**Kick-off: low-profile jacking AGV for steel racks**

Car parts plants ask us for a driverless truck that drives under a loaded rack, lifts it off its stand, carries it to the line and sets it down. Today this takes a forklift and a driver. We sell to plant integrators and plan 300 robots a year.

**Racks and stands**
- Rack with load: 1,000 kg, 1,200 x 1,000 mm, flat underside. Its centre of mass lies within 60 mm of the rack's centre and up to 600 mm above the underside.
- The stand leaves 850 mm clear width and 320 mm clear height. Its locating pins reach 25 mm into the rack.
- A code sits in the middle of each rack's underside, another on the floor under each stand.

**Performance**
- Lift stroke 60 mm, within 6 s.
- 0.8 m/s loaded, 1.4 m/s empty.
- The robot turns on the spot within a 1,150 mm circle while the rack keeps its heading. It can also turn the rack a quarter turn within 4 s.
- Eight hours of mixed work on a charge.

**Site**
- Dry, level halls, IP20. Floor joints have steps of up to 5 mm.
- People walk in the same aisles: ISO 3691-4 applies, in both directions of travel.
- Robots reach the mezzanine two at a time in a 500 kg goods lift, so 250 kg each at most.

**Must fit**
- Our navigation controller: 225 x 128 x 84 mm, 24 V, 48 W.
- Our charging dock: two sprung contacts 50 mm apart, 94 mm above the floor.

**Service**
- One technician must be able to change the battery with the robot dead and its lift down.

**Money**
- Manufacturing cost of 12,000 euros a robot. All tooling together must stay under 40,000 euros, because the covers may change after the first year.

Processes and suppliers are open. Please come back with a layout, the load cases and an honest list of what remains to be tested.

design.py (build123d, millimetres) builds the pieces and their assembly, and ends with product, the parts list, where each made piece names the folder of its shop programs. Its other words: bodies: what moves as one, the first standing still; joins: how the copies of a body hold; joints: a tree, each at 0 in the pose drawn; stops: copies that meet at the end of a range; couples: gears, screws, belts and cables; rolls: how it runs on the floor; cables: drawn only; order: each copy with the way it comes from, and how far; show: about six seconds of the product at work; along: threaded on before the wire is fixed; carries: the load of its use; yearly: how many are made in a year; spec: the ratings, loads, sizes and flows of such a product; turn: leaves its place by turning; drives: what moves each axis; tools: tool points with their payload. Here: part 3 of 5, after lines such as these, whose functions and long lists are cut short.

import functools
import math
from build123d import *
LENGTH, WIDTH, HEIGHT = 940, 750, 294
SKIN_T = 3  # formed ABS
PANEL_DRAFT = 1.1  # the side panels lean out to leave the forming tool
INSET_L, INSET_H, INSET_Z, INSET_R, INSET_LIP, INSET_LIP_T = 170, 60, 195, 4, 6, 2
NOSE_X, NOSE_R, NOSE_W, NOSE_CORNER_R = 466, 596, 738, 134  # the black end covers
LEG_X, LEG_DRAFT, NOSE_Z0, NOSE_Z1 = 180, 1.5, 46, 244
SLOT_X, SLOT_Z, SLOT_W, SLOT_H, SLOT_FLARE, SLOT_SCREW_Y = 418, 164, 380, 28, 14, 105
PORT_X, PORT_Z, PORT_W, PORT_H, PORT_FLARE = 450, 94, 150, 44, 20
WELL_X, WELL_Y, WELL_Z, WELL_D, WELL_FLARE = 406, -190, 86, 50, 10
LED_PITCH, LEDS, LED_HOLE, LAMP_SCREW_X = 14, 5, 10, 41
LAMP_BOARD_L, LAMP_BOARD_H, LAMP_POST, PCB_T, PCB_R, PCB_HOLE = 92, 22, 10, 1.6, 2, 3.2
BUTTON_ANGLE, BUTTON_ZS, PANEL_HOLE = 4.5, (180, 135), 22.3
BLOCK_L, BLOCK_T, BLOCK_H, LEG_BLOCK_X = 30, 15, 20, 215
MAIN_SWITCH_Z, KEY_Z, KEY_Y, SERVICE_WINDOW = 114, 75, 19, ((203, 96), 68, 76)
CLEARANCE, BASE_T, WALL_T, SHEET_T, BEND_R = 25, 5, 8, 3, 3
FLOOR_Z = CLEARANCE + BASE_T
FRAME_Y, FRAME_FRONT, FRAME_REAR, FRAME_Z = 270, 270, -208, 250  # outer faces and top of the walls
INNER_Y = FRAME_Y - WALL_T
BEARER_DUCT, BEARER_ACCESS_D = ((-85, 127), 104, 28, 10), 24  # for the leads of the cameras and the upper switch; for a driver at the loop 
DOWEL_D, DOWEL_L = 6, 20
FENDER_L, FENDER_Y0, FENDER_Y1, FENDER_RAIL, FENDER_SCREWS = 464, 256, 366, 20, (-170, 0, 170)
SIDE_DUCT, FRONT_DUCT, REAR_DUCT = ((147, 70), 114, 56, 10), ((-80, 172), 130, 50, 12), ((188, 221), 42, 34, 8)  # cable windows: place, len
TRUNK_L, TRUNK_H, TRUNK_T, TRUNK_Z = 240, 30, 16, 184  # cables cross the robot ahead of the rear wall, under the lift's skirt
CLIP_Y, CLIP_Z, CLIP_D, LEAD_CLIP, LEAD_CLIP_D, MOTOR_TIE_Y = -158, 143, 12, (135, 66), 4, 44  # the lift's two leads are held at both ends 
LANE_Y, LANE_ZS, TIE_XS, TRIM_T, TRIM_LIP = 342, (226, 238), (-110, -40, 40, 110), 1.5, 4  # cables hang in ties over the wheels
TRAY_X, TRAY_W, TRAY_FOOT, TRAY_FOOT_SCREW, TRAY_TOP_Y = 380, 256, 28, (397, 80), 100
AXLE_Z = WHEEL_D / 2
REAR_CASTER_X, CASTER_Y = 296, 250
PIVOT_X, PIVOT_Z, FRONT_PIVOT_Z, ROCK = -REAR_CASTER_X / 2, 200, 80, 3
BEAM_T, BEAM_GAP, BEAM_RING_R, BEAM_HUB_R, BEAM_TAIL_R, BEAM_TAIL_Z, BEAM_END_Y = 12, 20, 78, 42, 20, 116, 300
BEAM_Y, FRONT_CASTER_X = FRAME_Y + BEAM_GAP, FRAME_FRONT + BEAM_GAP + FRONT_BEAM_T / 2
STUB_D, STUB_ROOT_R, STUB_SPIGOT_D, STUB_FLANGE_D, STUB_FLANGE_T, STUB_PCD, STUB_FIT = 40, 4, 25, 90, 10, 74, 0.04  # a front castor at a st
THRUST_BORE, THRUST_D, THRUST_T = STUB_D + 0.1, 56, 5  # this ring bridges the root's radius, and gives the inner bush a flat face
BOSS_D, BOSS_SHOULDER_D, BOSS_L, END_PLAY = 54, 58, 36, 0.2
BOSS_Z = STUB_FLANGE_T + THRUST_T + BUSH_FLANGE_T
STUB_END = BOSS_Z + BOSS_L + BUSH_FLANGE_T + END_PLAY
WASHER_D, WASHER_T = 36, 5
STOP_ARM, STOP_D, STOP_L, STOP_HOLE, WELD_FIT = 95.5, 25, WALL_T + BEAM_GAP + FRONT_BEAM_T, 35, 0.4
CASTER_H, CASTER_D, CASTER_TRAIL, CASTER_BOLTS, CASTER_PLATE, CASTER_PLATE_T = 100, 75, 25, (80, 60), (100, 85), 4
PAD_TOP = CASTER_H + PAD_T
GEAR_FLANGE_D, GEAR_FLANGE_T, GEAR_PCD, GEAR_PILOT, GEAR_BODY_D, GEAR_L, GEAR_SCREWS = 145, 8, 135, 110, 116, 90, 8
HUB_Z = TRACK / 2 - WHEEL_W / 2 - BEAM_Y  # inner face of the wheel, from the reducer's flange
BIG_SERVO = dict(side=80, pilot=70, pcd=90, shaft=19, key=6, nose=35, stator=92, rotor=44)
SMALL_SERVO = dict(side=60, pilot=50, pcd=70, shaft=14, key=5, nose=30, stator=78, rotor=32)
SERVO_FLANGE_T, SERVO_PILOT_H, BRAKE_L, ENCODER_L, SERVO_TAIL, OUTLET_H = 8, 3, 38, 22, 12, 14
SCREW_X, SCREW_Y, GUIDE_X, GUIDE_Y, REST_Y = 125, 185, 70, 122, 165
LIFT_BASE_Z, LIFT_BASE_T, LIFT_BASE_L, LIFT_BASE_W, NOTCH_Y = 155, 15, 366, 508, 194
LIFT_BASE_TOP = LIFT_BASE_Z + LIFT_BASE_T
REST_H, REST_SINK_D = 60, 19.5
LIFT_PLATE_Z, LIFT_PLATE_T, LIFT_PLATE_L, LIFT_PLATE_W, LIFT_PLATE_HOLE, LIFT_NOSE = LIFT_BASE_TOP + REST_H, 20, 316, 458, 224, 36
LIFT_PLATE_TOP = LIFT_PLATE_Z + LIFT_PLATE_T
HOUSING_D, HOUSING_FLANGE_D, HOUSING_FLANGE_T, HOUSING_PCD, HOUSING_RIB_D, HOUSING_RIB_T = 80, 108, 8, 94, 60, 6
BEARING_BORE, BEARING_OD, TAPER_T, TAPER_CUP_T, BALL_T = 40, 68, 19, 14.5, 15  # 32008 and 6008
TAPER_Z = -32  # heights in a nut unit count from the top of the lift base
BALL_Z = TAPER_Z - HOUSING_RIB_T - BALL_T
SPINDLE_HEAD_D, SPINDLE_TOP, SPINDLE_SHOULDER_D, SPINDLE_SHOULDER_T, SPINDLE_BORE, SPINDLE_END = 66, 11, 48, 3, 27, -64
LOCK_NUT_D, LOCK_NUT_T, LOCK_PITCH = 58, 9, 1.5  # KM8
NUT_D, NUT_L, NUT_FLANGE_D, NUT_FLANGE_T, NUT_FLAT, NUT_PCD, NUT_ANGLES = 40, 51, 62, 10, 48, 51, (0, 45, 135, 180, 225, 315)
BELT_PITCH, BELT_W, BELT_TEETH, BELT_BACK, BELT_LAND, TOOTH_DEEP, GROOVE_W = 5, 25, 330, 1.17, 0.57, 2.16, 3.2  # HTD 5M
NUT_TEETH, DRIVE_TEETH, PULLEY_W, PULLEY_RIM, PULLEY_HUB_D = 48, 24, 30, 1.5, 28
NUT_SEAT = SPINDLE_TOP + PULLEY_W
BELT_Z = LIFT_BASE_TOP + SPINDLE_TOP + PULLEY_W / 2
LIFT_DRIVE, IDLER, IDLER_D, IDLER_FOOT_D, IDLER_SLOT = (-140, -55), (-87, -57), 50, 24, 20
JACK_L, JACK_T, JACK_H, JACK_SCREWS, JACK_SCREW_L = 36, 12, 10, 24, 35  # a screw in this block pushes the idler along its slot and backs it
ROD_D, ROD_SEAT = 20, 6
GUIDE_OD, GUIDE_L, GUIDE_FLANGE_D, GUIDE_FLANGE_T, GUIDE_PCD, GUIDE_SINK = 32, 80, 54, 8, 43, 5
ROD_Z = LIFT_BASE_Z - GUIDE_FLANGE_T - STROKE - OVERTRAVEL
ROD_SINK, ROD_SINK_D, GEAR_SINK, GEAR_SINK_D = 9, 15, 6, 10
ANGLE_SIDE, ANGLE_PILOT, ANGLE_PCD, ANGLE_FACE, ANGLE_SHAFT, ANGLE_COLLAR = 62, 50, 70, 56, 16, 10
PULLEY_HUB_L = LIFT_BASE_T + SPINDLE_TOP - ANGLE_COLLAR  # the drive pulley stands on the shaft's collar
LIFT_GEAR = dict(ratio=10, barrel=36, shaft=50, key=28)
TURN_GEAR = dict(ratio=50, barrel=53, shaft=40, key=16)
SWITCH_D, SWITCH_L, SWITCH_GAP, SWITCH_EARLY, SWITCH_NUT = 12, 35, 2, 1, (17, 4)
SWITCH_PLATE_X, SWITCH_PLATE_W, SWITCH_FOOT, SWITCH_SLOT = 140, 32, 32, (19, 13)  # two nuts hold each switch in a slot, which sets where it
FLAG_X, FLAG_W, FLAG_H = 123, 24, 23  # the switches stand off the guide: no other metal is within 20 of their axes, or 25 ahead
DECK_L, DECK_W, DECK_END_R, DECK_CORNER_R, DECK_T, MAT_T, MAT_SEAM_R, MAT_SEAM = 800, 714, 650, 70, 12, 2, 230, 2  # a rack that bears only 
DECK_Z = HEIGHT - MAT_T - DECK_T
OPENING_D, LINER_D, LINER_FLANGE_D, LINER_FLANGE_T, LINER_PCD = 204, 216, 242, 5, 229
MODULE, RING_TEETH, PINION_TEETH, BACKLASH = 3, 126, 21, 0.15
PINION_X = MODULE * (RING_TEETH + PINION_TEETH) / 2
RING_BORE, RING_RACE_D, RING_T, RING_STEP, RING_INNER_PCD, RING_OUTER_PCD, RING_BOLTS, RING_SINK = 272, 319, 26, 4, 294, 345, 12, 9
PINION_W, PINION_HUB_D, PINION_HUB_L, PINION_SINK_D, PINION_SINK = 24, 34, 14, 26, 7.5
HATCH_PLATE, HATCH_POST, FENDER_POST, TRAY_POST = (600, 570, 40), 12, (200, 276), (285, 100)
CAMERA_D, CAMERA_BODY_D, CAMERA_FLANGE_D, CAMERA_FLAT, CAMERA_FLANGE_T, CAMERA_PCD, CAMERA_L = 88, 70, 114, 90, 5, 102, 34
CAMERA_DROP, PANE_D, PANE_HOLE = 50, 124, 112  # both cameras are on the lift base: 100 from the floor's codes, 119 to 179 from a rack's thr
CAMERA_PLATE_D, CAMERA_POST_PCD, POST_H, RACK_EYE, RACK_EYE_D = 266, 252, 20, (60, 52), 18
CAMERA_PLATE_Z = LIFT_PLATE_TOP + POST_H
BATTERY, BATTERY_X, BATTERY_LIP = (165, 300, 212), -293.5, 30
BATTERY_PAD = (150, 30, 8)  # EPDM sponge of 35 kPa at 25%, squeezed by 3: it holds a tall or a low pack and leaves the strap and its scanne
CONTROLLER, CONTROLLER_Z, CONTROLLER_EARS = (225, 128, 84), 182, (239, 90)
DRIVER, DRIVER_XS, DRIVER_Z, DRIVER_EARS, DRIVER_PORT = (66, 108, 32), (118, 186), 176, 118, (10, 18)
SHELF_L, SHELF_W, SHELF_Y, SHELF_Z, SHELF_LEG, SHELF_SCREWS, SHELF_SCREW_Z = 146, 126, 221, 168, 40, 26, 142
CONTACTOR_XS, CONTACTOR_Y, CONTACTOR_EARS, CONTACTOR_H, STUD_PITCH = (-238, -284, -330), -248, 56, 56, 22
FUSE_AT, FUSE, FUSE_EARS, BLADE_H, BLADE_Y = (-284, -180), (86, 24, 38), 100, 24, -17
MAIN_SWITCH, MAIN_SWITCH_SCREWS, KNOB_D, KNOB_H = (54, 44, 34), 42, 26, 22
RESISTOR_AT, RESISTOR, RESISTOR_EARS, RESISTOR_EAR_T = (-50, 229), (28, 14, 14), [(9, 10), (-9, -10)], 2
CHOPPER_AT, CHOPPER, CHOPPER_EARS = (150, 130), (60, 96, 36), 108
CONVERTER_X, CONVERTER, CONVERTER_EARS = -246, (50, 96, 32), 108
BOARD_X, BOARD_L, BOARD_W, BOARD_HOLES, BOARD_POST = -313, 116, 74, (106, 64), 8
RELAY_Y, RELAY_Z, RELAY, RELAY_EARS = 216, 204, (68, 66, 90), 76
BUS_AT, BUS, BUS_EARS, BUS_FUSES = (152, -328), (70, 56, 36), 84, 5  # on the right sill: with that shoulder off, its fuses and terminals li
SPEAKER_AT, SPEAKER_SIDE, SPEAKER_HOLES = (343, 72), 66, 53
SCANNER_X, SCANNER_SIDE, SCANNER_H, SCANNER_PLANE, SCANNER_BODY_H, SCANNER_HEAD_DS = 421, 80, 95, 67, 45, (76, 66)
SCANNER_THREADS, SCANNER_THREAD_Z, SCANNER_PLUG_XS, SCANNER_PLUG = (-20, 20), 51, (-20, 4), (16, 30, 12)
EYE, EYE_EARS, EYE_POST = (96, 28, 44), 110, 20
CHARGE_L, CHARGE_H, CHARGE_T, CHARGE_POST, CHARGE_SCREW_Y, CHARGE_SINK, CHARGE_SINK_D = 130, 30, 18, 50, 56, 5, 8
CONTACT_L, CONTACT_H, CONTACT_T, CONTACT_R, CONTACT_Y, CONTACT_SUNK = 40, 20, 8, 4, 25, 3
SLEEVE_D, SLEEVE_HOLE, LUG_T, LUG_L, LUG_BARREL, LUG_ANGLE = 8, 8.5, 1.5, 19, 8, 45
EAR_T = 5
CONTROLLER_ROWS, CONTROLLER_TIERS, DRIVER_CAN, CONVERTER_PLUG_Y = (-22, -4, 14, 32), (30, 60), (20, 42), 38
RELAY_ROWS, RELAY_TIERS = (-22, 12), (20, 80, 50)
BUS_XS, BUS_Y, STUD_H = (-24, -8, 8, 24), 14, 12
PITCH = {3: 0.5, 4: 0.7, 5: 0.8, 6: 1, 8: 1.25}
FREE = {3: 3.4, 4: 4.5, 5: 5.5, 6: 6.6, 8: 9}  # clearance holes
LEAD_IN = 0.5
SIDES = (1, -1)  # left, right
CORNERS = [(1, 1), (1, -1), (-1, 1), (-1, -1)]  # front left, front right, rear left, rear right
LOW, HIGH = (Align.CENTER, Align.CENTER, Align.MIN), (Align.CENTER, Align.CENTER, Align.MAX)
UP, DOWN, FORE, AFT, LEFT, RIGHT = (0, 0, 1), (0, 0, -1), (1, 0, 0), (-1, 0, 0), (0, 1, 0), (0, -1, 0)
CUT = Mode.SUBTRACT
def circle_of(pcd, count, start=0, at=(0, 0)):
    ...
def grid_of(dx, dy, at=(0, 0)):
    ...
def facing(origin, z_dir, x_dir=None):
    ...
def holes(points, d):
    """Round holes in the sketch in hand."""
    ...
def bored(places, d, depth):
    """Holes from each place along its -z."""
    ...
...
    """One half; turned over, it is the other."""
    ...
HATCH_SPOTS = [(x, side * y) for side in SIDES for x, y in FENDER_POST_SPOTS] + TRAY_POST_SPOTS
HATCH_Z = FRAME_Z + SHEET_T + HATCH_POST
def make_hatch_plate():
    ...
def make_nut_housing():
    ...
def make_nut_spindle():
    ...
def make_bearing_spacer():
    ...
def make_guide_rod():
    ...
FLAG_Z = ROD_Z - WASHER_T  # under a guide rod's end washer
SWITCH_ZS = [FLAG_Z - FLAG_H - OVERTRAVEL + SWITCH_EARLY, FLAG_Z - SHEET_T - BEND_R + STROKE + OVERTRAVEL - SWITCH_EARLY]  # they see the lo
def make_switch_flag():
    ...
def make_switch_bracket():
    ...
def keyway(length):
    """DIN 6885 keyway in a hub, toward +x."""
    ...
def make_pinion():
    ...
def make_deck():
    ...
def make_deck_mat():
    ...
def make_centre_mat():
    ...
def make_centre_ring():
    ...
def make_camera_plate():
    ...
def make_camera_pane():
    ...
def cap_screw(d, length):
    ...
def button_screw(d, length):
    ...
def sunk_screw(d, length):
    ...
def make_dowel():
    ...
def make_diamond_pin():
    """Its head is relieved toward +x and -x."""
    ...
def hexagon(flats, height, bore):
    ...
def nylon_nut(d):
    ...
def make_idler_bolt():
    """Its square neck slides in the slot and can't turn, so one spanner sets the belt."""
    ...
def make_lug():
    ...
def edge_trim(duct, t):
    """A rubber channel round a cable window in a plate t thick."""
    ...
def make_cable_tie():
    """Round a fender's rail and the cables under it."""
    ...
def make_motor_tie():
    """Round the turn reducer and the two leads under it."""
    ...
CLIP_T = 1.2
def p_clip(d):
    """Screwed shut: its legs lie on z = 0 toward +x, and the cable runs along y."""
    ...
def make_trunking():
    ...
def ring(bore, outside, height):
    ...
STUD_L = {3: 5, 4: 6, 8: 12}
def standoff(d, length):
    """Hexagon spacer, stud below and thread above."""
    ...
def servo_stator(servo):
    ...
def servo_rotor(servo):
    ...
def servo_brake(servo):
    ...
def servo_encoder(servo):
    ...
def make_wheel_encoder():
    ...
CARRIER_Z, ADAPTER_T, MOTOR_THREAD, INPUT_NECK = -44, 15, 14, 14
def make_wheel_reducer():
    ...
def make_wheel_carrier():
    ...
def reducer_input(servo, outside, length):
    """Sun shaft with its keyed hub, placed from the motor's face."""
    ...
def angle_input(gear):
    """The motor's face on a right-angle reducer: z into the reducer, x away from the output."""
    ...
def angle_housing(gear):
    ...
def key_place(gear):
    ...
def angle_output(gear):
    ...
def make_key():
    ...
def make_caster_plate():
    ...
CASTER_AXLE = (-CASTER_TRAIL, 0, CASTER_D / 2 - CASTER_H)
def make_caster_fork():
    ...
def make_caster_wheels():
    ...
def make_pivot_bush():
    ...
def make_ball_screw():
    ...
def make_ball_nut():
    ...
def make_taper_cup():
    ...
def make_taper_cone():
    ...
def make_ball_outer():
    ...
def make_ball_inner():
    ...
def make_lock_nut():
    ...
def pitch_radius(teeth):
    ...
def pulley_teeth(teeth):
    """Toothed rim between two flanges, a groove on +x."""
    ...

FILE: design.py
def make_nut_pulley():
    with BuildPart() as pulley:
        pulley_teeth(NUT_TEETH)
        bored([Pos(0, 0, PULLEY_W)], NUT_D + SEAT_FIT, PULLEY_W)
        bored(on(NUT_SPOTS, PULLEY_W), FREE[6], PULLEY_W)
    return pulley.part


def make_drive_pulley():
    with BuildPart() as pulley:
        pulley_teeth(DRIVE_TEETH)
        Cylinder(PULLEY_HUB_D / 2, PULLEY_HUB_L, align=HIGH)
        Hole(ANGLE_SHAFT / 2 + 0.01)
        with Locations((0, 0, -PULLEY_HUB_L)):
            keyway(PULLEY_HUB_L + PULLEY_W)
    return pulley.part


# The belt runs anticlockwise over these: (x, y, pitch radius); the idler presses on its back.
BELT_WHEELS = [*[(*SCREW_SPOTS[k], pitch_radius(NUT_TEETH)) for k in (3, 1, 0, 2)], (*IDLER, -IDLER_D / 2 - BELT_BACK), (*LIFT_DRIVE, pitch_radius(DRIVE_TEETH))]


def belt_way():
    """For each wheel: where the belt meets it (length so far, angle), how far it wraps, and the straight run after it."""
    ahead = BELT_WHEELS[1:] + BELT_WHEELS[:1]
    leaves = [math.atan2(y1 - y0, x1 - x0) - math.acos((r0 - r1) / math.dist((x0, y0), (x1, y1))) for (x0, y0, r0), (x1, y1, r1) in zip(BELT_WHEELS, ahead)]
    way, so_far = [], 0
    for k, ((x0, y0, r0), (x1, y1, r1)) in enumerate(zip(BELT_WHEELS, ahead)):
        wrap = abs(r0) * (math.copysign(1, r0) * (leaves[k] - leaves[k - 1]) % math.tau)
        run = math.sqrt(math.dist((x0, y0), (x1, y1)) ** 2 - (r0 - r1) ** 2)
        way.append((so_far, leaves[k - 1], wrap, run))
        so_far += wrap + run
    return way, so_far


BELT_WAY, BELT_L = belt_way()
BELT_STEP = BELT_L / BELT_TEETH


def belt_point(s, out):
    """The point s along the pitch line and out from it toward the belt's back."""
    s %= BELT_L
    (x, y, r), (start, angle, wrap, _) = next(pair for pair in zip(BELT_WHEELS[::-1], BELT_WAY[::-1]) if pair[1][0] <= s)
    angle, run = angle + min(s - start, wrap) / r, max(s - start - wrap, 0)
    return x + (r + out) * math.cos(angle) - run * math.sin(angle), y + (r + out) * math.sin(angle) + run * math.cos(angle)


def pulley_phase(spot):
    """The turn that lays a pulley's grooves on the belt's teeth."""
    (_, _, r), (start, angle, wrap, _) = next(pair for pair in zip(BELT_WHEELS, BELT_WAY) if pair[0][:2] == spot)
    tooth = round((start + wrap / 2) / BELT_STEP) * BELT_STEP
    return math.degrees(angle + (tooth - start) / r) % math.degrees(BELT_PITCH / r)


def make_belt():
    tooth = [(-1.4, 0), (-0.7, 1.8), (0.7, 1.8), (1.4, 0)]
    with BuildPart() as belt:
        with BuildSketch():
            with BuildLine():
                for start, _, wrap, run in BELT_WAY:
                    ThreePointArc(*[belt_point(start + wrap * k / 2, BELT_BACK) for k in range(3)])
                    Line(belt_point(start + wrap, BELT_BACK), belt_point(start + wrap + run, BELT_BACK))
            make_face()
            Polygon(*[belt_point(k * BELT_STEP + s, -BELT_LAND - deep) for k in range(BELT_TEETH) for s, deep in tooth], align=None, mode=CUT)
        extrude(amount=BELT_W / 2, both=True)
    return belt.part


IDLER_MID = BELT_Z - LIFT_BASE_TOP
IDLER_H = IDLER_MID + PULLEY_W / 2 + 3


def make_idler_post():
    low, high = [IDLER_MID + k * (PULLEY_W / 2 + 0.1) for k in (-1, 1)]
    with BuildPart() as post:
        revolve(profile((8.4, 0), (IDLER_FOOT_D, 0), (IDLER_FOOT_D, low), (15, low), (15, high), (20, high), (20, IDLER_H), (8.4, IDLER_H)), Axis.Z)
    return post.part


def make_guide_bush():
    with BuildPart() as bush:
        revolve(profile((ROD_D + 0.04, GUIDE_FLANGE_T - GUIDE_L), (GUIDE_OD, GUIDE_FLANGE_T - GUIDE_L, 0.6), (GUIDE_OD, 0), (GUIDE_FLANGE_D, 0), (GUIDE_FLANGE_D, GUIDE_FLANGE_T), (ROD_D + 0.04, GUIDE_FLANGE_T)), Axis.Z)
        with Locations(*on(circle_of(GUIDE_PCD, 4), GUIDE_FLANGE_T)):
            CounterBoreHole(FREE[5] / 2, 4.5, GUIDE_SINK, GUIDE_FLANGE_T)
    return bush.part


def raceway(d):
    """The ball track of the slewing ring, as a ridge."""
    middle = (RING_T + RING_STEP) / 2
    return [(d, middle - 5), (d + 8, middle), (d, middle + 5)]


def make_slew_inner():
    d = RING_RACE_D - 0.1
    with BuildPart() as inner:
        revolve(profile((RING_BORE, 0, 1), (d, 0, 1), *raceway(d), (d, RING_T, 1), (RING_BORE, RING_T, 1)), Axis.Z)
        with Locations(*on(RING_INNER_SPOTS, RING_T)):
            CounterBoreHole(FREE[8] / 2, 7, RING_SINK)
        bored(on(RING_DOWEL_SPOTS, 0, True), DOWEL_D + SEAT_FIT, DOWEL_L / 2 + 2)
    return inner.part


def make_slew_gear():
    d, top = RING_RACE_D + 0.1, RING_STEP + RING_T
    with BuildPart() as gear:
        extrude(Pos(0, 0, RING_STEP) * gear_outline(RING_TEETH), RING_T, dir=UP)
        revolve(profile((0, 0), (d, 0), *raceway(d), (d, top), (0, top)), Axis.Z, mode=CUT)
        bored(on(RING_OUTER_SPOTS, top), 8, 20)
    return gear.part


def module(size, ears, ear_t=EAR_T, screw=4):
    """A housing on a foot with screw holes."""
    xs, ys = zip(*ears)
    with BuildSketch() as foot:
        RectangleRounded(max(size[0], 2 * max(xs) + 10), max(size[1], 2 * max(ys) + 10), 3)
        holes(ears, FREE[screw])
    extrude(foot.sketch, ear_t)
    with BuildSketch() as case:
        RectangleRounded(*size[:2], 3)
    extrude(case.sketch, size[2])


def plugs(points, size):
    with Locations(*points):
        Box(*size)


def ribbed(top, length, count, pitch):
    """Cooling grooves along y."""
    with Locations((0, 0, top)):
        with GridLocations(pitch, 0, count, 1):
            Box(pitch / 2, length, 4, align=HIGH, mode=CUT)


def across(span):
    return [(k * span / 2, 0) for k in SIDES]


def along(span):
    return [(0, k * span / 2) for k in SIDES]


def make_driver():
    with BuildPart() as driver:
        module(DRIVER, along(DRIVER_EARS), SHEET_T)
        ribbed(DRIVER[2], 60, 7, 8)
        plugs([(k * DRIVER_PORT[0], -DRIVER[1] / 2 - 4, DRIVER_PORT[1]) for k in SIDES], (11, 8, 14))  # supply and motor
        plugs([(i * DRIVER_CAN[0], j * DRIVER_CAN[1], DRIVER[2]) for i, j in CORNERS], (14, 12, 8))  # in and out: CAN above, the safety lines below
    return driver.part


ANTENNA_SPOT = (50, 20)


def make_controller():
    with BuildPart() as controller:
        module(CONTROLLER, grid_of(*CONTROLLER_EARS))
        Box(CONTROLLER[0] - 40, 2 * CONTROLLER[1], 2, align=LOW, mode=CUT)  # it stands on two rails
        ribbed(CONTROLLER[2], 110, 17, 12)
        plugs([(k * (CONTROLLER[0] / 2 + 3), y, z) for k in SIDES for y in CONTROLLER_ROWS for z in CONTROLLER_TIERS], (6, 14, 16))
        bored([facing((k * CONTROLLER[0] / 2, ANTENNA_SPOT[0], CONTROLLER[2] - ANTENNA_SPOT[1]), (k, 0, 0)) for k in SIDES], 6, 8)
    return controller.part


def make_antenna():
    with BuildPart() as antenna:
        revolve(profile((0, -6), (6, -6), (6, 0), (10, 0), (10, 16), (7, 56, 1.5), (0, 56)), Axis.Z)
    return antenna.part


BATTERY_POLES, BATTERY_POLE_Z = (-62, -12, 38), 190  # minus, management plug, plus


def make_battery():
    with BuildPart() as battery:
        with BuildSketch():
            RectangleRounded(*BATTERY[:2], 10)
        extrude(amount=BATTERY[2])
        with Locations((0, BATTERY[1] / 2, 175)):  # grip
            Box(110, 24, 24, mode=CUT)
        plugs([(x, -BATTERY[1] / 2 - 3, BATTERY_POLE_Z) for x in BATTERY_POLES], (20, 6, 20))
    return battery.part


def studs(pitch, z):
    with Locations(*on(across(pitch), z)):
        Cylinder(6, 3, align=LOW)
        Cylinder(3, STUD_H, align=LOW)


def make_contactor():
    with BuildPart() as contactor:
        module((42, 42, CONTACTOR_H), along(CONTACTOR_EARS))
        studs(STUD_PITCH, CONTACTOR_H)
    return contactor.part


def make_fuse():
    """Its studs lie under a lid."""
    with BuildPart() as fuse:
        module(FUSE, across(FUSE_EARS))
        plugs([(0, BLADE_Y, BLADE_H / 2)], (36, 10, BLADE_H))  # the converter's blade fuse
    return fuse.part

def make_main_switch():
    """Its face lies on z = 0, behind the panel; the knob stands toward -z."""
    with BuildPart() as switch:
        with BuildSketch():
            RectangleRounded(*MAIN_SWITCH[:2], 4)
        extrude(amount=MAIN_SWITCH[2])
        studs(STUD_PITCH, MAIN_SWITCH[2])
        Cylinder(KNOB_D / 2, KNOB_H / 2, align=HIGH)
        Box(8, KNOB_D - 2, KNOB_H, align=HIGH)
        bored(on(across(MAIN_SWITCH_SCREWS), 0, True), 4, 10)
    return switch.part


def make_resistor():
    with BuildPart() as resistor:
        module(RESISTOR, RESISTOR_EARS, RESISTOR_EAR_T, 3)
    return resistor.part


def make_chopper():
    with BuildPart() as chopper:
        module(CHOPPER, along(CHOPPER_EARS))
        ribbed(CHOPPER[2], 56, 6, 8)
        plugs([(0, -CONVERTER_PLUG_Y, CHOPPER[2] + 5)], (24, 12, 10))
    return chopper.part


def make_converter():
    with BuildPart() as converter:
        module(CONVERTER, along(CONVERTER_EARS))
        ribbed(CONVERTER[2], 56, 5, 8)
        plugs([(0, k * CONVERTER_PLUG_Y, CONVERTER[2] + 5) for k in SIDES], (24, 12, 10))
    return converter.part


def make_safety_relay():
    with BuildPart() as relay:
        module(RELAY, along(RELAY_EARS))
        plugs([(k * (RELAY[0] / 2 + 3), y, z) for k in SIDES for y in RELAY_ROWS for z in RELAY_TIERS], (6, 14, 16))
    return relay.part


def make_bus_block():
    with BuildPart() as block:
        module(BUS, across(BUS_EARS))
        bored(on([(x, k * BUS_Y) for x in BUS_XS for k in SIDES], BUS[2]), 9, 2)
        with Locations((0, -BUS[1] / 2, BUS[2] - 10)):  # the fuses pull out toward the side panel
            with GridLocations(12, 0, BUS_FUSES, 1):
                Box(6, 8, 16)
    return block.part


SCANNER_TAPS = [facing((x, side * SCANNER_SIDE / 2, SCANNER_THREAD_Z), (0, side, 0)) for side in SIDES for x in SCANNER_THREADS]


def make_scanner():
    """Hanging, with the scan plane at z = 0."""
    neck, tip = SCANNER_PLANE - SCANNER_BODY_H, SCANNER_PLANE - SCANNER_H
    with BuildPart() as scanner:
        with BuildSketch(Plane.XY.offset(neck)):
            RectangleRounded(SCANNER_SIDE, SCANNER_SIDE, 10)
        extrude(amount=SCANNER_BODY_H)
        revolve(profile((0, tip), (SCANNER_HEAD_DS[1], tip, 3), (SCANNER_HEAD_DS[0], neck), (0, neck)), Axis.Z)
        plugs([(x, 0, SCANNER_PLANE + SCANNER_PLUG[2] / 2) for x in SCANNER_PLUG_XS], SCANNER_PLUG)  # safety lines, Ethernet
        bored(SCANNER_TAPS, 5, 8)
    return scanner.part


def make_depth_camera():
    with BuildPart() as camera:
        module(EYE, across(EYE_EARS), screw=3)
        bored(on([(x, 0) for x in (-32, -8, 14, 32)], EYE[2]), 11, 1.5)
    return camera.part


def make_code_camera():
    with BuildPart() as camera:
        revolve(profile((0, -CAMERA_L), (CAMERA_BODY_D, -CAMERA_L, 3), (CAMERA_BODY_D, -CAMERA_FLANGE_T), (CAMERA_FLANGE_D, -CAMERA_FLANGE_T), (CAMERA_FLANGE_D, 0), (CAMERA_D, 0),
                        (CAMERA_D, SHEET_T, LEAD_IN), (26, SHEET_T), (22, 0), (0, 0)), Axis.Z)
        Box(2 * CAMERA_FLANGE_D, CAMERA_FLAT, 3 * CAMERA_L, mode=Mode.INTERSECT)
        bored(on(CAMERA_SPOTS, 0), FREE[3], CAMERA_FLANGE_T)
        bored(on(circle_of(60, 6), SHEET_T), 9, 1)  # ring light
    return camera.part


def make_rack_sensor():
    with BuildPart() as sensor:
        revolve(profile((0, -34), (RACK_EYE_D, -34, 1), (RACK_EYE_D, 0), (30, 0), (30, 2, 1), (0, 2)), Axis.Z)
    return sensor.part


def make_proximity_switch():
    with BuildPart() as switch:
        revolve(profile((0, -SWITCH_L), (SWITCH_D, -SWITCH_L, LEAD_IN), (SWITCH_D, 0, LEAD_IN), (0, 0)), Axis.Z)
    return switch.part


def make_speaker():
    with BuildPart() as speaker:
        with BuildSketch():
            RectangleRounded(SPEAKER_SIDE, SPEAKER_SIDE, 6)
            holes(grid_of(SPEAKER_HOLES, SPEAKER_HOLES), FREE[4])
        extrude(amount=SHEET_T)
        revolve(profile((0, SHEET_T), (60, SHEET_T), (38, 19), (45, 19), (45, 33), (0, 33)), Axis.Z)
        Cone(28, 8, 13, align=LOW, mode=CUT)
    return speaker.part


BARREL_D, BARREL_L, STOP_DEEP, STOP_RISE, BUTTON_DEEP = 22, 13, 47, 32, 36


def make_stop_body():
    with BuildPart() as body:
        revolve(profile((0, -BARREL_L), (BARREL_D, -BARREL_L), (BARREL_D, 0), (29.5, 0), (29.5, 11, 1), (18.3, 11), (18.3, 5), (0, 5)), Axis.Z)
    return body.part


def make_stop_head():
    with BuildPart() as head:
        revolve(profile((0, 10.2), (18.2, 10.2), (18.2, 20), (30, 20, 1), (30, STOP_RISE), (0, STOP_RISE)), Axis.Z)
        fillet(head.edges().group_by(Axis.Z)[-1], 9)
    return head.part


def make_stop_nut():
    with BuildPart() as nut:
        with BuildSketch(Plane.XY.offset(-2)):
            Circle(14.5)
            holes([(0, 0)], BARREL_D)
            holes(circle_of(29, 12), 2.9)
        extrude(amount=-6)
    return nut.part


def make_stop_contacts():
    with BuildPart() as contacts:
        with Locations((0, 0, -BARREL_L)):
            Box(29.5, 29.5, 6, align=HIGH)
        with Locations((0, 0, -STOP_DEEP)):
            with GridLocations(10, 0, 2, 1):
                Box(9.7, 38, STOP_DEEP - BARREL_L - 6, align=LOW)
    return contacts.part


def make_push_button():
    with BuildPart() as button:
        revolve(profile((0, -BUTTON_DEEP), (18, -BUTTON_DEEP), (18, -22), (BARREL_D, -22), (BARREL_D, 0), (25, 0), (25, 2, 1), (17, 2), (17, 1), (16, 1), (16, 2), (0, 2)), Axis.Z)
    return button.part


def make_release_switch():
    with BuildPart() as switch:
        add(make_push_button())
        with Locations((0, 0, 2)):  # for the key
            Box(2, 8, 14, align=HIGH, mode=CUT)
    return switch.part


def make_charge_socket():
    with BuildPart() as inlet:
        add(make_push_button())
        bored(on(across(8), 2), 3.5, 14)
    return inlet.part


# ================================================================ Places
WHEEL_DRIVES = [facing((0, s * BEAM_Y, AXLE_Z), (0, s, 0)) for s in SIDES]
WHEEL_MOTORS = [p * Pos(0, 0, -GEAR_L) for p in WHEEL_DRIVES]
WHEELS = [p * Pos(0, 0, HUB_Z) for p in WHEEL_DRIVES]
PIVOTS = [*[facing((PIVOT_X, s * FRAME_Y, PIVOT_Z), (0, s, 0)) for s in SIDES], facing((FRAME_FRONT, 0, FRONT_PIVOT_Z), FORE)]
STOPS = [*[Pos(0, 0, -STOP_ARM) * p for p in PIVOTS[:2]], *[Pos(0, k * STOP_ARM, 0) * PIVOTS[2] for k in SIDES]]
CASTERS = on(CASTER_SPOTS, CASTER_H)
HOUSINGS = on(SCREW_SPOTS, LIFT_BASE_TOP)
NUTS = [p * Rot(0, 0, pulley_phase(spot)) for p, spot in zip(HOUSINGS, SCREW_SPOTS)]
LIFT_REDUCER, TURN_REDUCER = Pos(*LIFT_DRIVE, LIFT_BASE_Z), Pos(PINION_X, 0, LIFT_PLATE_Z)
LIFT_SHAFT = LIFT_REDUCER * Rot(0, 0, pulley_phase(LIFT_DRIVE))
DRIVE_PULLEY = LIFT_SHAFT * Pos(0, 0, BELT_Z - PULLEY_W / 2 - LIFT_BASE_Z)
SMALL_MOTORS = [LIFT_REDUCER * angle_input(LIFT_GEAR), TURN_REDUCER * angle_input(TURN_GEAR)]
PINION_SEAT = LIFT_PLATE_Z + ANGLE_COLLAR + PINION_HUB_L + PINION_W - PINION_SINK
ENDS = [Rot(0, 0, 0), Rot(0, 0, 180)]  # front, rear; and the right, left half of the shoulder
LAMPS = [end * lamp_place(side) for end in ENDS for side in SIDES]
LAMP_POSTS = [p * Pos(k * LAMP_SCREW_X, 0, 0) for p in LAMPS for k in SIDES]
WELLS = [end * facing((WELL_X, WELL_Y, WELL_Z), FORE) for end in ENDS]
BUTTONS = [ENDS[1] * button_place(z) for z in BUTTON_ZS]
BUTTON_NUT_D, BUTTON_NUT_T = 28, 3.5
BUTTON_NUT_Z = math.sqrt((NOSE_CORNER_R - SKIN_T) ** 2 - (BUTTON_NUT_D / 2) ** 2) - NOSE_CORNER_R - BUTTON_NUT_T
LEG_BLOCKS = [end * Pos(LEG_BLOCK_X, s * LEG_BLOCK_Y, FRAME_Z) * Rot(0, 0, -s * LEG_DRAFT) for end in ENDS for s in SIDES]
COVER_STUDS = [end * p for spots in (FENDER_STUD_SPOTS, TRAY_STUD_SPOTS) for end in ENDS for p in on(spots, FRAME_Z + SHEET_T)]
SLOT_POSTS = [end * facing((TRAY_X, y, z), FORE) for end in ENDS for y, z in SLOT_SPOTS]
CHARGE_POSTS = [ENDS[1] * facing((TRAY_X, y, z), FORE) for y, z in CHARGE_SPOTS]
DRIVERS = [facing((x, s * FRAME_Y, DRIVER_Z), (0, s, 0), (-s, 0, 0)) for s in SIDES for x in DRIVER_XS]
CONTROLLER_PLACE = facing((TRAY_X - SHEET_T, 0, CONTROLLER_Z), AFT, RIGHT)
RELAY_PLACE = facing((FRAME_FRONT, RELAY_Y, RELAY_Z), FORE)
CHARGE_PLACE = ENDS[1] * facing((TRAY_X + CHARGE_POST, 0, PORT_Z), FORE)
LUGS = [CHARGE_PLACE * Pos(k * CONTACT_Y, 0, 0) * Rot(0, 0, LUG_ANGLE) for k in SIDES]
MODULE_SPOTS = [(x, y - SHELF_Y) for x, y in POWER_SPOTS] + [(x, y + SHELF_Y) for x, y in CONVERTER_SPOTS]
SIDE_WALLS, FRONT_WALL = [facing((0, y, 0), RIGHT) for y in (FRAME_Y, -INNER_Y)], facing((FRAME_FRONT - WALL_T, 0, 0), FORE)
LIMIT_SWITCHES = [facing((FLAG_X + SWITCH_GAP, -GUIDE_Y, z), AFT) for z in SWITCH_ZS]
ROD_ENDS = [Pos(*at, ROD_Z - SHEET_T * (at == GUIDE_SPOTS[1])) * Rot(180, 0, 0) for at in GUIDE_SPOTS]  # the second screw also clamps the flag
SKIRTS = [Pos(0, 0, LIFT_PLATE_Z) * half for half in SKIRT_HALVES]
SCANNERS = [end * Pos(SCANNER_X, 0, SLOT_Z) for end in ENDS]
BRACKETS = [end * facing((TRAY_X, s * SCANNER_SIDE / 2, BRACKET_Z), (0, s, 0)) for end in ENDS for s in SIDES]
EYE_POSTS = [facing((TRAY_X, y, z), FORE) for y, z in EYE_SPOTS]
COVER_POST = SLOT_X - SKIN_T - TRAY_X
FLIP = Rot(180, 0, 0)
CAMERAS = [Pos(0, 0, LIFT_BASE_TOP + CAMERA_FLANGE_T), Pos(0, 0, LIFT_BASE_Z - CAMERA_DROP - CAMERA_FLANGE_T) * FLIP]  # looking up, down
GUIDES = on(GUIDE_SPOTS, LIFT_BASE_Z, True)
REAR_WALL = facing((FRAME_REAR, 0, 0), FORE)
BEARERS = [facing((k * BEARER_X - WALL_T / 2, 0, 0), FORE) for k in SIDES]
DOWELS, DIAMOND_PINS = [[facing((*spots[k], z), UP, (*spots[0], 0)) for spots, z in ((SEAT_DOWEL_SPOTS, LIFT_BASE_Z), (RING_DOWEL_SPOTS, LIFT_PLATE_TOP))] for k in (0, 1)]  # x runs along the pair
SILL_SCREWS = [end * p for end in ENDS for p in PANEL_SCREWS]
SILL_BLOCKS = [p * Pos(0, 0, -SKIN_T) for p in SILL_SCREWS]  # they lean with the panel, and stand on their inner edges
STRAP_BLOCKS = [p * Rot(0, 0, 90) for p in on(TRAY_FOOT_SPOTS[2:], STRAP_Z)]
MAIN_SWITCH_PLACE = SERVICE_PANEL * facing((-SHEET_T, 0, MAIN_SWITCH_Z), AFT)
SOCKET_PLACE, KEY_PLACE = [SERVICE_PANEL * facing((0, k * KEY_Y, KEY_Z), FORE) for k in SIDES]
RESISTOR_PLACE = facing((RESISTOR_AT[0], -FRAME_Y, RESISTOR_AT[1]), RIGHT)
MOTOR_TIE = facing((PINION_X, MOTOR_TIE_Y, LIFT_PLATE_Z - TURN_GEAR["barrel"] - ANGLE_SIDE / 2), RIGHT)
CLIPS = [facing((FRAME_FRONT - WALL_T, CLIP_Y, CLIP_Z), AFT, DOWN), facing((*LEAD_CLIP, LIFT_PLATE_Z), DOWN, LEFT)]


def each(places, piece, *shifts):
    """A copy at every shift of every place."""
    return [place * shift * piece for place in places for shift in shifts or [Pos()]]


def lifted(z):
    return Pos(0, 0, z)


if __name__ == "__main__":
    assembly = Compound(children=[
        lifted(CLEARANCE) * make_base_plate(),  # Base plate-1
        *each(SIDE_WALLS, make_side_wall()),  # Side wall
        FRONT_WALL * make_front_wall(),  # Front wall-1
        REAR_WALL * make_rear_wall(),  # Rear wall-1
        *each([Pos(i * SCREW_X, j * INNER_Y, SEAT_Z) * Rot(0, 0, 90 - 90 * j) for i, j in CORNERS], make_lift_seat()),  # Lift seat
        *each(BEARERS, make_lift_bearer()),  # Lift bearer
        *each(ENDS, make_bumper_rail(), lifted(FLOOR_Z)),  # Bumper rail
        Pos(BATTERY_X, 0, FLOOR_Z) * Rot(0, 0, 90) * make_battery_tray(),  # Battery tray-1
        *each(SILL_BLOCKS + STRAP_BLOCKS, make_screw_block()),  # Screw block
        # rockers
        *each(PIVOTS, make_pivot_stub()),  # Pivot stub
        *each(PIVOTS, cap_screw(8, 20), *on(STUB_SPOTS, STUB_FLANGE_T)),  # Stub screw
        *each(PIVOTS, make_thrust_ring(), lifted(STUB_FLANGE_T)),  # Thrust ring
        *each([facing((0, y, 0), RIGHT) for y in (BEAM_Y + BEAM_T, -BEAM_Y)], make_side_beam()),  # Side beam
        facing((FRAME_FRONT + BEAM_GAP, 0, 0), FORE) * make_front_beam(),  # Front beam-1
        *each(PIVOTS, make_pivot_boss(), lifted(BOSS_Z)),  # Pivot boss
        *each(PIVOTS, make_pivot_bush(), lifted(STUB_FLANGE_T + THRUST_T), lifted(STUB_END - END_PLAY) * FLIP),  # Pivot bush
        *each([p * Rot(0, 0, 90 - 90 * j) for p, (_, j) in zip(CASTERS, CORNERS)], make_caster_pad()),  # Caster pad
        *each([facing((s * WALL_T / 2 - REAR_CASTER_X, s * BEAM_Y, PAD_TOP), (-s, 0, 0), (0, -s, 0)) for s in SIDES], make_gusset()),  # Gusset
        *each(PIVOTS, make_pivot_washer(), lifted(STUB_END)),  # Pivot washer
        *each(PIVOTS, cap_screw(8, 20), lifted(STUB_END + WASHER_T)),  # Pivot screw
        *each(STOPS, make_stop_pin(), lifted(-WALL_T)),  # Stop pin
        *each(CASTERS, make_caster_plate()),  # Caster plate
        *each(CASTERS, make_caster_fork()),  # Caster fork
        *each(CASTERS, make_caster_wheels(), facing(CASTER_AXLE, LEFT)),  # Caster wheels
        *each(CASTERS, cap_screw(8, 12), *on(grid_of(*CASTER_BOLTS), -CASTER_PLATE_T, True)),  # Caster screw
        # wheel drives
        *each(WHEEL_DRIVES, make_wheel_reducer()),  # Wheel reducer
        *each(WHEEL_DRIVES, make_wheel_carrier()),  # Wheel carrier
        *each(WHEEL_MOTORS, reducer_input(BIG_SERVO, 36, GEAR_L + CARRIER_Z - 0.1)),  # Wheel sun
        *each(WHEEL_DRIVES, cap_screw(5, 20), *on(circle_of(GEAR_PCD, GEAR_SCREWS, 22.5), -GEAR_FLANGE_T, True)),  # Reducer screw
        *each(WHEEL_MOTORS, servo_stator(BIG_SERVO)),  # Wheel stator
        *each(WHEEL_MOTORS, servo_rotor(BIG_SERVO)),  # Wheel rotor
        *each(WHEEL_MOTORS, servo_brake(BIG_SERVO)),  # Wheel brake
        *each(WHEEL_MOTORS, make_wheel_encoder()),  # Wheel encoder
        *each(WHEEL_MOTORS, cap_screw(5, 20), *on(circle_of(BIG_SERVO["pcd"], 4, 45), -SERVO_FLANGE_T, True)),  # Motor screw
        *each(WHEELS, make_wheel_hub()),  # Wheel hub
        *each(WHEELS, make_tread()),  # Tread
        *each(WHEELS, cap_screw(6, 20), *on(WHEEL_SPOTS, HUB_FACE)),  # Wheel screw
        # lift
        lifted(LIFT_BASE_Z) * make_lift_base(),  # Lift base-1
        *each(on(SEAT_BOLT_SPOTS, LIFT_BASE_TOP), cap_screw(8, 25)),  # Seat screw
        *each(DOWELS, make_dowel(), lifted(-DOWEL_L / 2)),  # Dowel
        *each(DIAMOND_PINS, make_diamond_pin(), lifted(-DOWEL_L / 2)),  # Diamond pin
        *each(HOUSINGS, make_nut_housing()),  # Nut housing
        *each(HOUSINGS, cap_screw(6, 20), *on(HOUSING_SPOTS, HOUSING_FLANGE_T)),  # Housing screw
        *each(HOUSINGS, make_taper_cup(), lifted(TAPER_Z)),  # Thrust bearing cup
        *each(NUTS, make_taper_cone(), lifted(TAPER_Z)),  # Thrust bearing cone
        *each(HOUSINGS, make_ball_outer(), lifted(BALL_Z)),  # Ball bearing outer
        *each(NUTS, make_ball_inner(), lifted(BALL_Z)),  # Ball bearing inner
        *each(NUTS, make_nut_spindle()),  # Nut spindle
        *each(NUTS, make_bearing_spacer(), lifted(BALL_Z + BALL_T)),  # Bearing spacer
        *each(NUTS, make_lock_nut(), lifted(BALL_Z - LOCK_NUT_T)),  # Spindle lock nut
        *each(NUTS, make_nut_pulley(), lifted(SPINDLE_TOP)),  # Nut pulley
        *each(NUTS, make_ball_nut(), lifted(NUT_SEAT)),  # Ball nut
        *each(NUTS, cap_screw(6, 50), *on(NUT_SPOTS, NUT_SEAT + NUT_FLANGE_T)),  # Nut screw
        *each(on(SCREW_SPOTS, LIFT_PLATE_Z), make_ball_screw()),  # Ball screw
        *each(GUIDES, make_guide_bush()),  # Guide bush
        *each(GUIDES, cap_screw(5, 16), *on(circle_of(GUIDE_PCD, 4), GUIDE_FLANGE_T - GUIDE_SINK)),  # Bush screw
        *each(on(GUIDE_SPOTS, ROD_Z), make_guide_rod()),  # Guide rod
        *each(on(GUIDE_SPOTS, LIFT_PLATE_TOP - ROD_SINK), cap_screw(8, 20)),  # Rod screw
        *each(on(SCREW_SPOTS, LIFT_PLATE_TOP) + on(GUIDE_SPOTS, ROD_Z, True), make_end_washer()),  # End washer
        *each(on(SCREW_SPOTS, LIFT_PLATE_TOP) + ROD_ENDS, cap_screw(8, 20), lifted(WASHER_T)),  # End screw
        Pos(*GUIDE_SPOTS[1], FLAG_Z) * make_switch_flag(),  # Switch flag-1
        *each(on(REST_SPOTS, LIFT_BASE_TOP), standoff(8, REST_H)),  # Rest post
        LIFT_REDUCER * angle_housing(LIFT_GEAR),  # Lift reducer-1
        LIFT_SHAFT * angle_output(LIFT_GEAR),  # Lift shaft-1
        SMALL_MOTORS[0] * reducer_input(SMALL_SERVO, 26, ANGLE_FACE - 12.1),  # Lift input-1
        *each(on(circle_of(ANGLE_PCD, 4, 45, LIFT_DRIVE), LIFT_BASE_TOP), cap_screw(5, 25)),  # Gearbox screw
        *each(SMALL_MOTORS, servo_stator(SMALL_SERVO)),  # Servo stator
        *each(SMALL_MOTORS, servo_rotor(SMALL_SERVO)),  # Servo rotor
        *each(SMALL_MOTORS, servo_brake(SMALL_SERVO)),  # Servo brake
        *each(SMALL_MOTORS, servo_encoder(SMALL_SERVO)),  # Servo encoder
        *each(SMALL_MOTORS, cap_screw(5, 20), *on(circle_of(SMALL_SERVO["pcd"], 4, 45), -SERVO_FLANGE_T, True)),  # Motor screw
        *each([LIFT_SHAFT * key_place(LIFT_GEAR), TURN_REDUCER * key_place(TURN_GEAR)], make_key()),  # Key
        DRIVE_PULLEY * make_drive_pulley(),  # Drive pulley-1
        DRIVE_PULLEY * lifted(PULLEY_W) * ring(6.6, 22, 2),  # Pulley washer-1
        DRIVE_PULLEY * lifted(PULLEY_W + 2) * button_screw(6, 20),  # Pulley screw-1
        lifted(BELT_Z) * make_belt(),  # Belt-1
        Pos(*IDLER, LIFT_BASE_TOP) * make_idler_post(),  # Idler post-1
        Pos(*IDLER, BELT_Z - PULLEY_W / 2) * ring(15.1, IDLER_D, PULLEY_W),  # Idler roller-1
        Pos(*IDLER, LIFT_BASE_Z) * FLIP * make_idler_bolt(),  # Idler bolt-1
        Pos(*IDLER, LIFT_BASE_TOP + IDLER_H) * nylon_nut(8),  # Idler nut-1
        Pos(*JACK_AT, LIFT_BASE_TOP) * make_jack_block(),  # Jack block-1
        *each(on(JACK_SPOTS, LIFT_BASE_TOP + JACK_H), sunk_screw(4, 20)),  # Jack block screw
        facing((IDLER[0], IDLER[1] + IDLER_FOOT_D / 2 + JACK_SCREW_L, LIFT_BASE_TOP + JACK_H / 2), LEFT) * cap_screw(5, JACK_SCREW_L),  # Jack screw-1
        lifted(LIFT_PLATE_Z) * make_lift_plate(),  # Lift plate-1
        Pos(SWITCH_PLATE_X, -GUIDE_Y, 0) * make_switch_bracket(),  # Switch bracket-1
        *each(on(SWITCH_FOOT_SPOTS + TRAY_FOOT_SPOTS[:2] + SERVICE_SPOTS, FLOOR_Z) + STRAP_BLOCKS, cap_screw(5, 8), lifted(SHEET_T)),  # Foot screw
        *each(LIMIT_SWITCHES, make_proximity_switch()),  # Proximity switch
        *each([facing((SWITCH_PLATE_X + x, -GUIDE_Y, z), way) for x, way in ((SHEET_T, FORE), (0, AFT)) for z in SWITCH_ZS], hexagon(*SWITCH_NUT, SWITCH_D)),  # Switch nut
        # turn and deck
        TURN_REDUCER * angle_housing(TURN_GEAR),  # Turn reducer-1
        TURN_REDUCER * angle_output(TURN_GEAR),  # Turn shaft-1
        SMALL_MOTORS[1] * reducer_input(SMALL_SERVO, 26, ANGLE_FACE - 12.1),  # Turn input-1
        *each(on(circle_of(ANGLE_PCD, 4, 45, (PINION_X, 0)), LIFT_PLATE_TOP - GEAR_SINK), cap_screw(5, 25)),  # Gearbox screw
        TURN_REDUCER * lifted(ANGLE_COLLAR) * make_pinion(),  # Pinion-1
        Pos(PINION_X, 0, PINION_SEAT) * ring(6.6, 22, 2),  # Pinion washer-1
        Pos(PINION_X, 0, PINION_SEAT + 2) * button_screw(6, 16),  # Pinion screw-1
        *each(SKIRTS, make_lift_skirt()),  # Lift skirt
        *each(SKIRTS, sunk_screw(4, 12), *SKIRT_SPOTS),  # Skirt screw
        lifted(LIFT_PLATE_TOP) * make_slew_inner(),  # Slewing ring-1
        lifted(LIFT_PLATE_TOP) * make_slew_gear(),  # Slewing gear-1
        *each(on(RING_INNER_SPOTS, LIFT_PLATE_TOP + RING_T - RING_SINK), cap_screw(8, 35)),  # Ring screw
        lifted(DECK_Z) * make_deck(),  # Deck-1
        *each(on(RING_OUTER_SPOTS, DECK_Z + DECK_T), sunk_screw(8, 25)),  # Deck screw
        lifted(DECK_Z + DECK_T) * make_deck_mat(),  # Deck mat-1

        lifted(DECK_Z + DECK_T) * make_centre_mat(),  # Centre mat-1
        lifted(DECK_Z) * make_centre_ring(),  # Centre ring-1
        *each(on(LINER_SPOTS, DECK_Z - LINER_FLANGE_T, True), sunk_screw(4, 12)),  # Liner screw
        lifted(CAMERA_PLATE_Z) * make_camera_plate(),  # Camera plate-1
        lifted(CAMERA_PLATE_Z + SHEET_T) * make_camera_pane(),  # Camera pane-1
        *each(on(CAMERA_POST_SPOTS, LIFT_PLATE_TOP), standoff(4, POST_H)),  # Post
        *each(SLOT_POSTS, hexagon(7, COVER_POST, 4)),  # Cover post
        *each(SLOT_POSTS + CHARGE_POSTS, sunk_screw(4, 10), lifted(-SHEET_T) * FLIP),  # Post screw
        *each(on(CAMERA_POST_SPOTS, CAMERA_PLATE_Z) + [p * lifted(COVER_POST) for p in SLOT_POSTS], button_screw(4, 10), lifted(SKIN_T)),  # Cover screw
        *each(CAMERAS, make_code_camera()),  # Code camera
        *each(on(CAMERA_SPOTS, LIFT_BASE_Z, True), standoff(3, CAMERA_DROP)),  # Camera post
        *each(CAMERAS[:1], cap_screw(3, 12), *on(CAMERA_SPOTS, 0)),  # Up camera screw
        *each(CAMERAS[1:], cap_screw(3, 12), *on(CAMERA_SPOTS, 0)),  # Down camera screw
        Pos(*RACK_EYE, CAMERA_PLATE_Z + SHEET_T) * make_rack_sensor(),  # Rack sensor-1
        Pos(*RACK_EYE, CAMERA_PLATE_Z) * FLIP * hexagon(24, 4, RACK_EYE_D),  # Rack sensor nut-1
        # electrics
        *each(DRIVERS, make_driver()),  # Servo drive
        *each(DRIVERS, cap_screw(4, 10), *on(along(DRIVER_EARS), SHEET_T)),  # Drive screw
        Pos(*BUS_AT, FLOOR_Z) * make_bus_block(),  # Distribution block-1
        *each(on(BUS_SPOTS, FLOOR_Z + EAR_T), cap_screw(4, 10)),  # Block screw
        Pos(*CHOPPER_AT, FLOOR_Z) * make_chopper(),  # Brake chopper-1
        *each(on(CHOPPER_SPOTS, FLOOR_Z + EAR_T), cap_screw(4, 10)),  # Chopper screw
        RESISTOR_PLACE * make_resistor(),  # Precharge resistor-1
        *each([RESISTOR_PLACE], cap_screw(3, 8), *on(RESISTOR_EARS, RESISTOR_EAR_T)),  # Resistor screw
        SERVICE_PANEL * make_service_panel(),  # Service panel-1
        MAIN_SWITCH_PLACE * make_main_switch(),  # Main switch-1
        *each([MAIN_SWITCH_PLACE], button_screw(4, 10), *on(across(MAIN_SWITCH_SCREWS), -SHEET_T, True)),  # Main switch screw
        SOCKET_PLACE * make_charge_socket(),  # Charge socket-1
        KEY_PLACE * make_release_switch(),  # Brake release switch-1
        *each([SOCKET_PLACE, KEY_PLACE], ring(BARREL_D, BUTTON_NUT_D, BUTTON_NUT_T), lifted(-SHEET_T - BUTTON_NUT_T)),  # Service nut
        Pos(*SPEAKER_AT, FLOOR_Z) * make_speaker(),  # Speaker-1
        *each(on(SPEAKER_SPOTS, FLOOR_Z + SHEET_T), cap_screw(4, 8)),  # Speaker screw
        RELAY_PLACE * make_safety_relay(),  # Safety relay-1
        *each([RELAY_PLACE], cap_screw(4, 12), *on(along(RELAY_EARS), EAR_T)),  # Relay screw
        make_controller_tray(),  # Controller tray-1
        CONTROLLER_PLACE * make_controller(),  # Controller-1
        *each([CONTROLLER_PLACE], cap_screw(4, 14), *on(grid_of(*CONTROLLER_EARS), EAR_T)),  # Controller screw
        *each([CONTROLLER_PLACE], nylon_nut(4), *on(grid_of(*CONTROLLER_EARS), -SHEET_T, True)),  # Controller nut
        *each([CONTROLLER_PLACE], make_antenna(), *[facing((k * CONTROLLER[0] / 2, ANTENNA_SPOT[0], CONTROLLER[2] - ANTENNA_SPOT[1]), (k, 0, 0)) for k in SIDES]),  # Antenna
        *each(SCANNERS, make_scanner()),  # Laser scanner
        *each(BRACKETS, make_scanner_bracket()),  # Scanner bracket
        *each(BRACKETS, cap_screw(4, 6), *BRACKET_FOOT_SCREWS),  # Bracket screw
        *each(BRACKETS, cap_screw(5, 10), *BRACKET_SIDE_SCREWS),  # Scanner screw
        *each(EYE_POSTS, standoff(3, EYE_POST)),  # Sensor post
        facing((TRAY_X + EYE_POST, 0, PORT_Z), FORE) * make_depth_camera(),  # Depth camera-1
        *each(EYE_POSTS, cap_screw(3, 12), lifted(EYE_POST + EAR_T)),  # Sensor screw
        Pos(0, -SHELF_Y, 0) * make_power_shelf(),  # Power shelf-1
        Pos(0, SHELF_Y, 0) * make_logic_shelf(),  # Logic shelf-1
        *each([facing((FRAME_REAR - SHEET_T, y, SHELF_SCREW_Z), AFT) for y in SHELF_SCREW_YS], cap_screw(5, 10)),  # Shelf screw
        *each(on([(x, CONTACTOR_Y) for x in CONTACTOR_XS], SHELF_Z), make_contactor()),  # Contactor
        Pos(*FUSE_AT, SHELF_Z) * make_fuse(),  # Main fuse-1
        Pos(CONVERTER_X, SHELF_Y, SHELF_Z) * make_converter(),  # Converter-1
        *each(on(MODULE_SPOTS, SHELF_Z + EAR_T), cap_screw(4, 14)),  # Module screw
        *each(on(MODULE_SPOTS, SHELF_Z - SHEET_T, True), nylon_nut(4)),  # Module nut
        *each([Pos(0, SHELF_Y, 0)], standoff(3, BOARD_POST), *on(BOARD_SPOTS, SHELF_Z)),  # Board post
        Pos(BOARD_X, SHELF_Y, SHELF_Z + BOARD_POST) * Rot(0, 0, 90) * make_interface_board(),  # Interface board-1
        *each([Pos(0, SHELF_Y, 0)], button_screw(3, 6), *on(BOARD_SPOTS, SHELF_Z + BOARD_POST + PCB_T)),  # Board screw
        Pos(BATTERY_X, 0, FLOOR_Z + SHEET_T) * make_battery(),  # Battery-1
        ENDS[1] * make_battery_strap(),  # Battery strap-1
        *each(on([(BATTERY_X, s * TRAY_TOP_Y) for s in SIDES], FRAME_Z - BATTERY_PAD[2]), make_battery_pad()),  # Battery pad
        *each(on(TRAY_TOP_SPOTS, FRAME_Z + SHEET_T), cap_screw(4, 10)),  # Tray screw
        *each(CHARGE_POSTS, hexagon(7, CHARGE_POST, 4)),  # Charge post
        CHARGE_PLACE * make_charge_block(),  # Charge block-1
        *each([CHARGE_PLACE], cap_screw(4, 20), *on(across(2 * CHARGE_SCREW_Y), CHARGE_T - CHARGE_SINK)),  # Charge block screw
        *each([CHARGE_PLACE], make_charge_contact(), *on(across(2 * CONTACT_Y), CHARGE_T - CONTACT_SUNK)),  # Charge contact
        *each(LUGS, ring(5.3, SLEEVE_D, CHARGE_T - CONTACT_SUNK)),  # Contact sleeve
        *each(LUGS, make_lug()),  # Contact lug
        *each(LUGS, ring(5.3, 10, 1), lifted(-LUG_T) * FLIP),  # Contact washer
        *each(LUGS, cap_screw(5, 25), lifted(-LUG_T - 1) * FLIP),  # Contact screw
        *each(SIDE_WALLS, edge_trim(SIDE_DUCT, WALL_T), Pos(*SIDE_DUCT[0])),  # Side grommet
        FRONT_WALL * Pos(*FRONT_DUCT[0]) * edge_trim(FRONT_DUCT, WALL_T),  # Front grommet-1
        BEARERS[0] * Pos(*BEARER_DUCT[0]) * edge_trim(BEARER_DUCT, WALL_T),  # Bearer grommet-1
        *each([REAR_WALL], edge_trim(REAR_DUCT, WALL_T), *[Pos(k * REAR_DUCT[0][0], REAR_DUCT[0][1]) for k in SIDES]),  # Rear grommet
        REAR_WALL * Pos(0, TRUNK_Z, WALL_T) * make_trunking(),  # Trunking-1
        MOTOR_TIE * make_motor_tie(),  # Motor cable tie-1
        CLIPS[0] * p_clip(CLIP_D),  # Loop clip-1
        CLIPS[1] * p_clip(LEAD_CLIP_D),  # Lead clip-1
        *each([p * Pos(d / 2 + CLIP_ARM, 0, 2 * CLIP_T) for p, d in zip(CLIPS, (CLIP_D, LEAD_CLIP_D))], button_screw(4, 10)),  # Clip screw
        *each(ENDS, make_cable_tie(), *[facing((x, 0, 0), FORE) for x in TIE_XS]),  # Cable tie
        # covers
        *each(ENDS, make_fender(), lifted(FRAME_Z)),  # Fender
        *each(ENDS, cap_screw(4, 10), *on([(x, SIDE_WALL_Y) for x in FENDER_SCREWS], FRAME_Z + SHEET_T)),  # Fender screw
        *each(COVER_STUDS, make_cover_stud()),  # Cover stud
        *each(COVER_STUDS, button_screw(4, 10), lifted(-SHEET_T) * FLIP),  # Stud screw
        *each(on(HATCH_SPOTS, FRAME_Z + SHEET_T), standoff(4, HATCH_POST)),  # Hatch post
        lifted(HATCH_Z) * make_hatch_plate(),  # Hatch plate-1
        *each(on(HATCH_SPOTS, HATCH_Z + SHEET_T), sunk_screw(4, 10)),  # Hatch screw
        *each(ENDS, make_bumper()),  # Bumper
        ENDS[0] * make_front_cover(),  # Front cover-1
        ENDS[1] * make_rear_cover(),  # Rear cover-1
        *each(LEG_BLOCKS, make_cover_block()),  # Cover block
        *each(LEG_BLOCKS, button_screw(4, 12), lifted(SHEET_T)),  # Leg screw
        *each(SILL_BLOCKS, button_screw(5, 12), lifted(SKIN_T)),  # Panel screw
        *each(LAMPS, make_lamp_lens()),  # Lamp lens
        *each(LAMP_POSTS, hexagon(5.5, LAMP_POST, 3), lifted(-SKIN_T - LAMP_POST)),  # Lamp post
        *each(LAMP_POSTS, sunk_screw(3, 6)),  # Lamp post screw
        *each(LAMPS, make_lamp_board(), lifted(-SKIN_T - LAMP_POST - PCB_T)),  # Lamp board
        *each(LAMP_POSTS, button_screw(3, 6), lifted(-SKIN_T - LAMP_POST - PCB_T) * FLIP),  # Lamp board screw
        *each(WELLS, make_stop_body()),  # Stop button body
        *each(WELLS, make_stop_head()),  # Stop button head
        *each(WELLS, make_stop_nut(), lifted(2 - SKIN_T)),  # Stop button nut
        *each(WELLS, make_stop_contacts()),  # Stop button contacts
        BUTTONS[0] * make_push_button(),  # Start button-1
        BUTTONS[1] * make_push_button(),  # Reset button-1
        *each(BUTTONS, ring(BARREL_D, BUTTON_NUT_D, BUTTON_NUT_T), lifted(BUTTON_NUT_Z)),  # Button nut
        *each(ENDS, make_shoulder_cover()),  # Shoulder cover
        *each(ENDS, make_side_inset(), facing((0, SKIN_T - WIDTH / 2 - flare(INSET_Z), INSET_Z), RIGHT) * Rot(-PANEL_DRAFT, 0, 0)),  # Side inset
    ])


# ================================================================ Product
def copies(name, first, last=None):
    return [f"{name}-{n}" for n in range(first, (last or first) + 1)]


def batch(name, k, count):
    """The k-th set of so many copies."""
    return copies(name, (k - 1) * count + 1, k * count)


def numbered(k, *names):
    return [f"{name}-{k}" for name in names]


def thread(male, d, start, end, pitch=None):
    return {"male": male, "d": d, "pitch": pitch or PITCH[d], "from": list(start), "to": list(end)}


def nut_thread(d, height, pitch=None):
    return [thread(False, d, (0, 0, 0), (0, 0, height), pitch)]


def taps(places, d, depth, pitch=None):
    return [thread(False, d, p.position, (p * lifted(-depth)).position, pitch) for p in places]


def made(name, material, finish):
    return {name: {"folder": name.lower().replace(" ", "_"), "material": material, "finish": finish}}


def bought(name, material, finish, grams, threads=None):
    return {"bought": name, "material": material, "finish": finish, "grams": grams, **({"threads": threads} if threads else {})}


def post(d, length, material, finish, grams):
    threads = [thread(True, d, (0, 0, 0), (0, 0, -STUD_L[d]))] + (taps([lifted(length)], d, min(length - 2, 10)) if d < 8 else [])
    return bought(f"male{'-female' * (d < 8)} hexagon standoff M{d} x {length} + {STUD_L[d]}", material, finish, grams, threads)
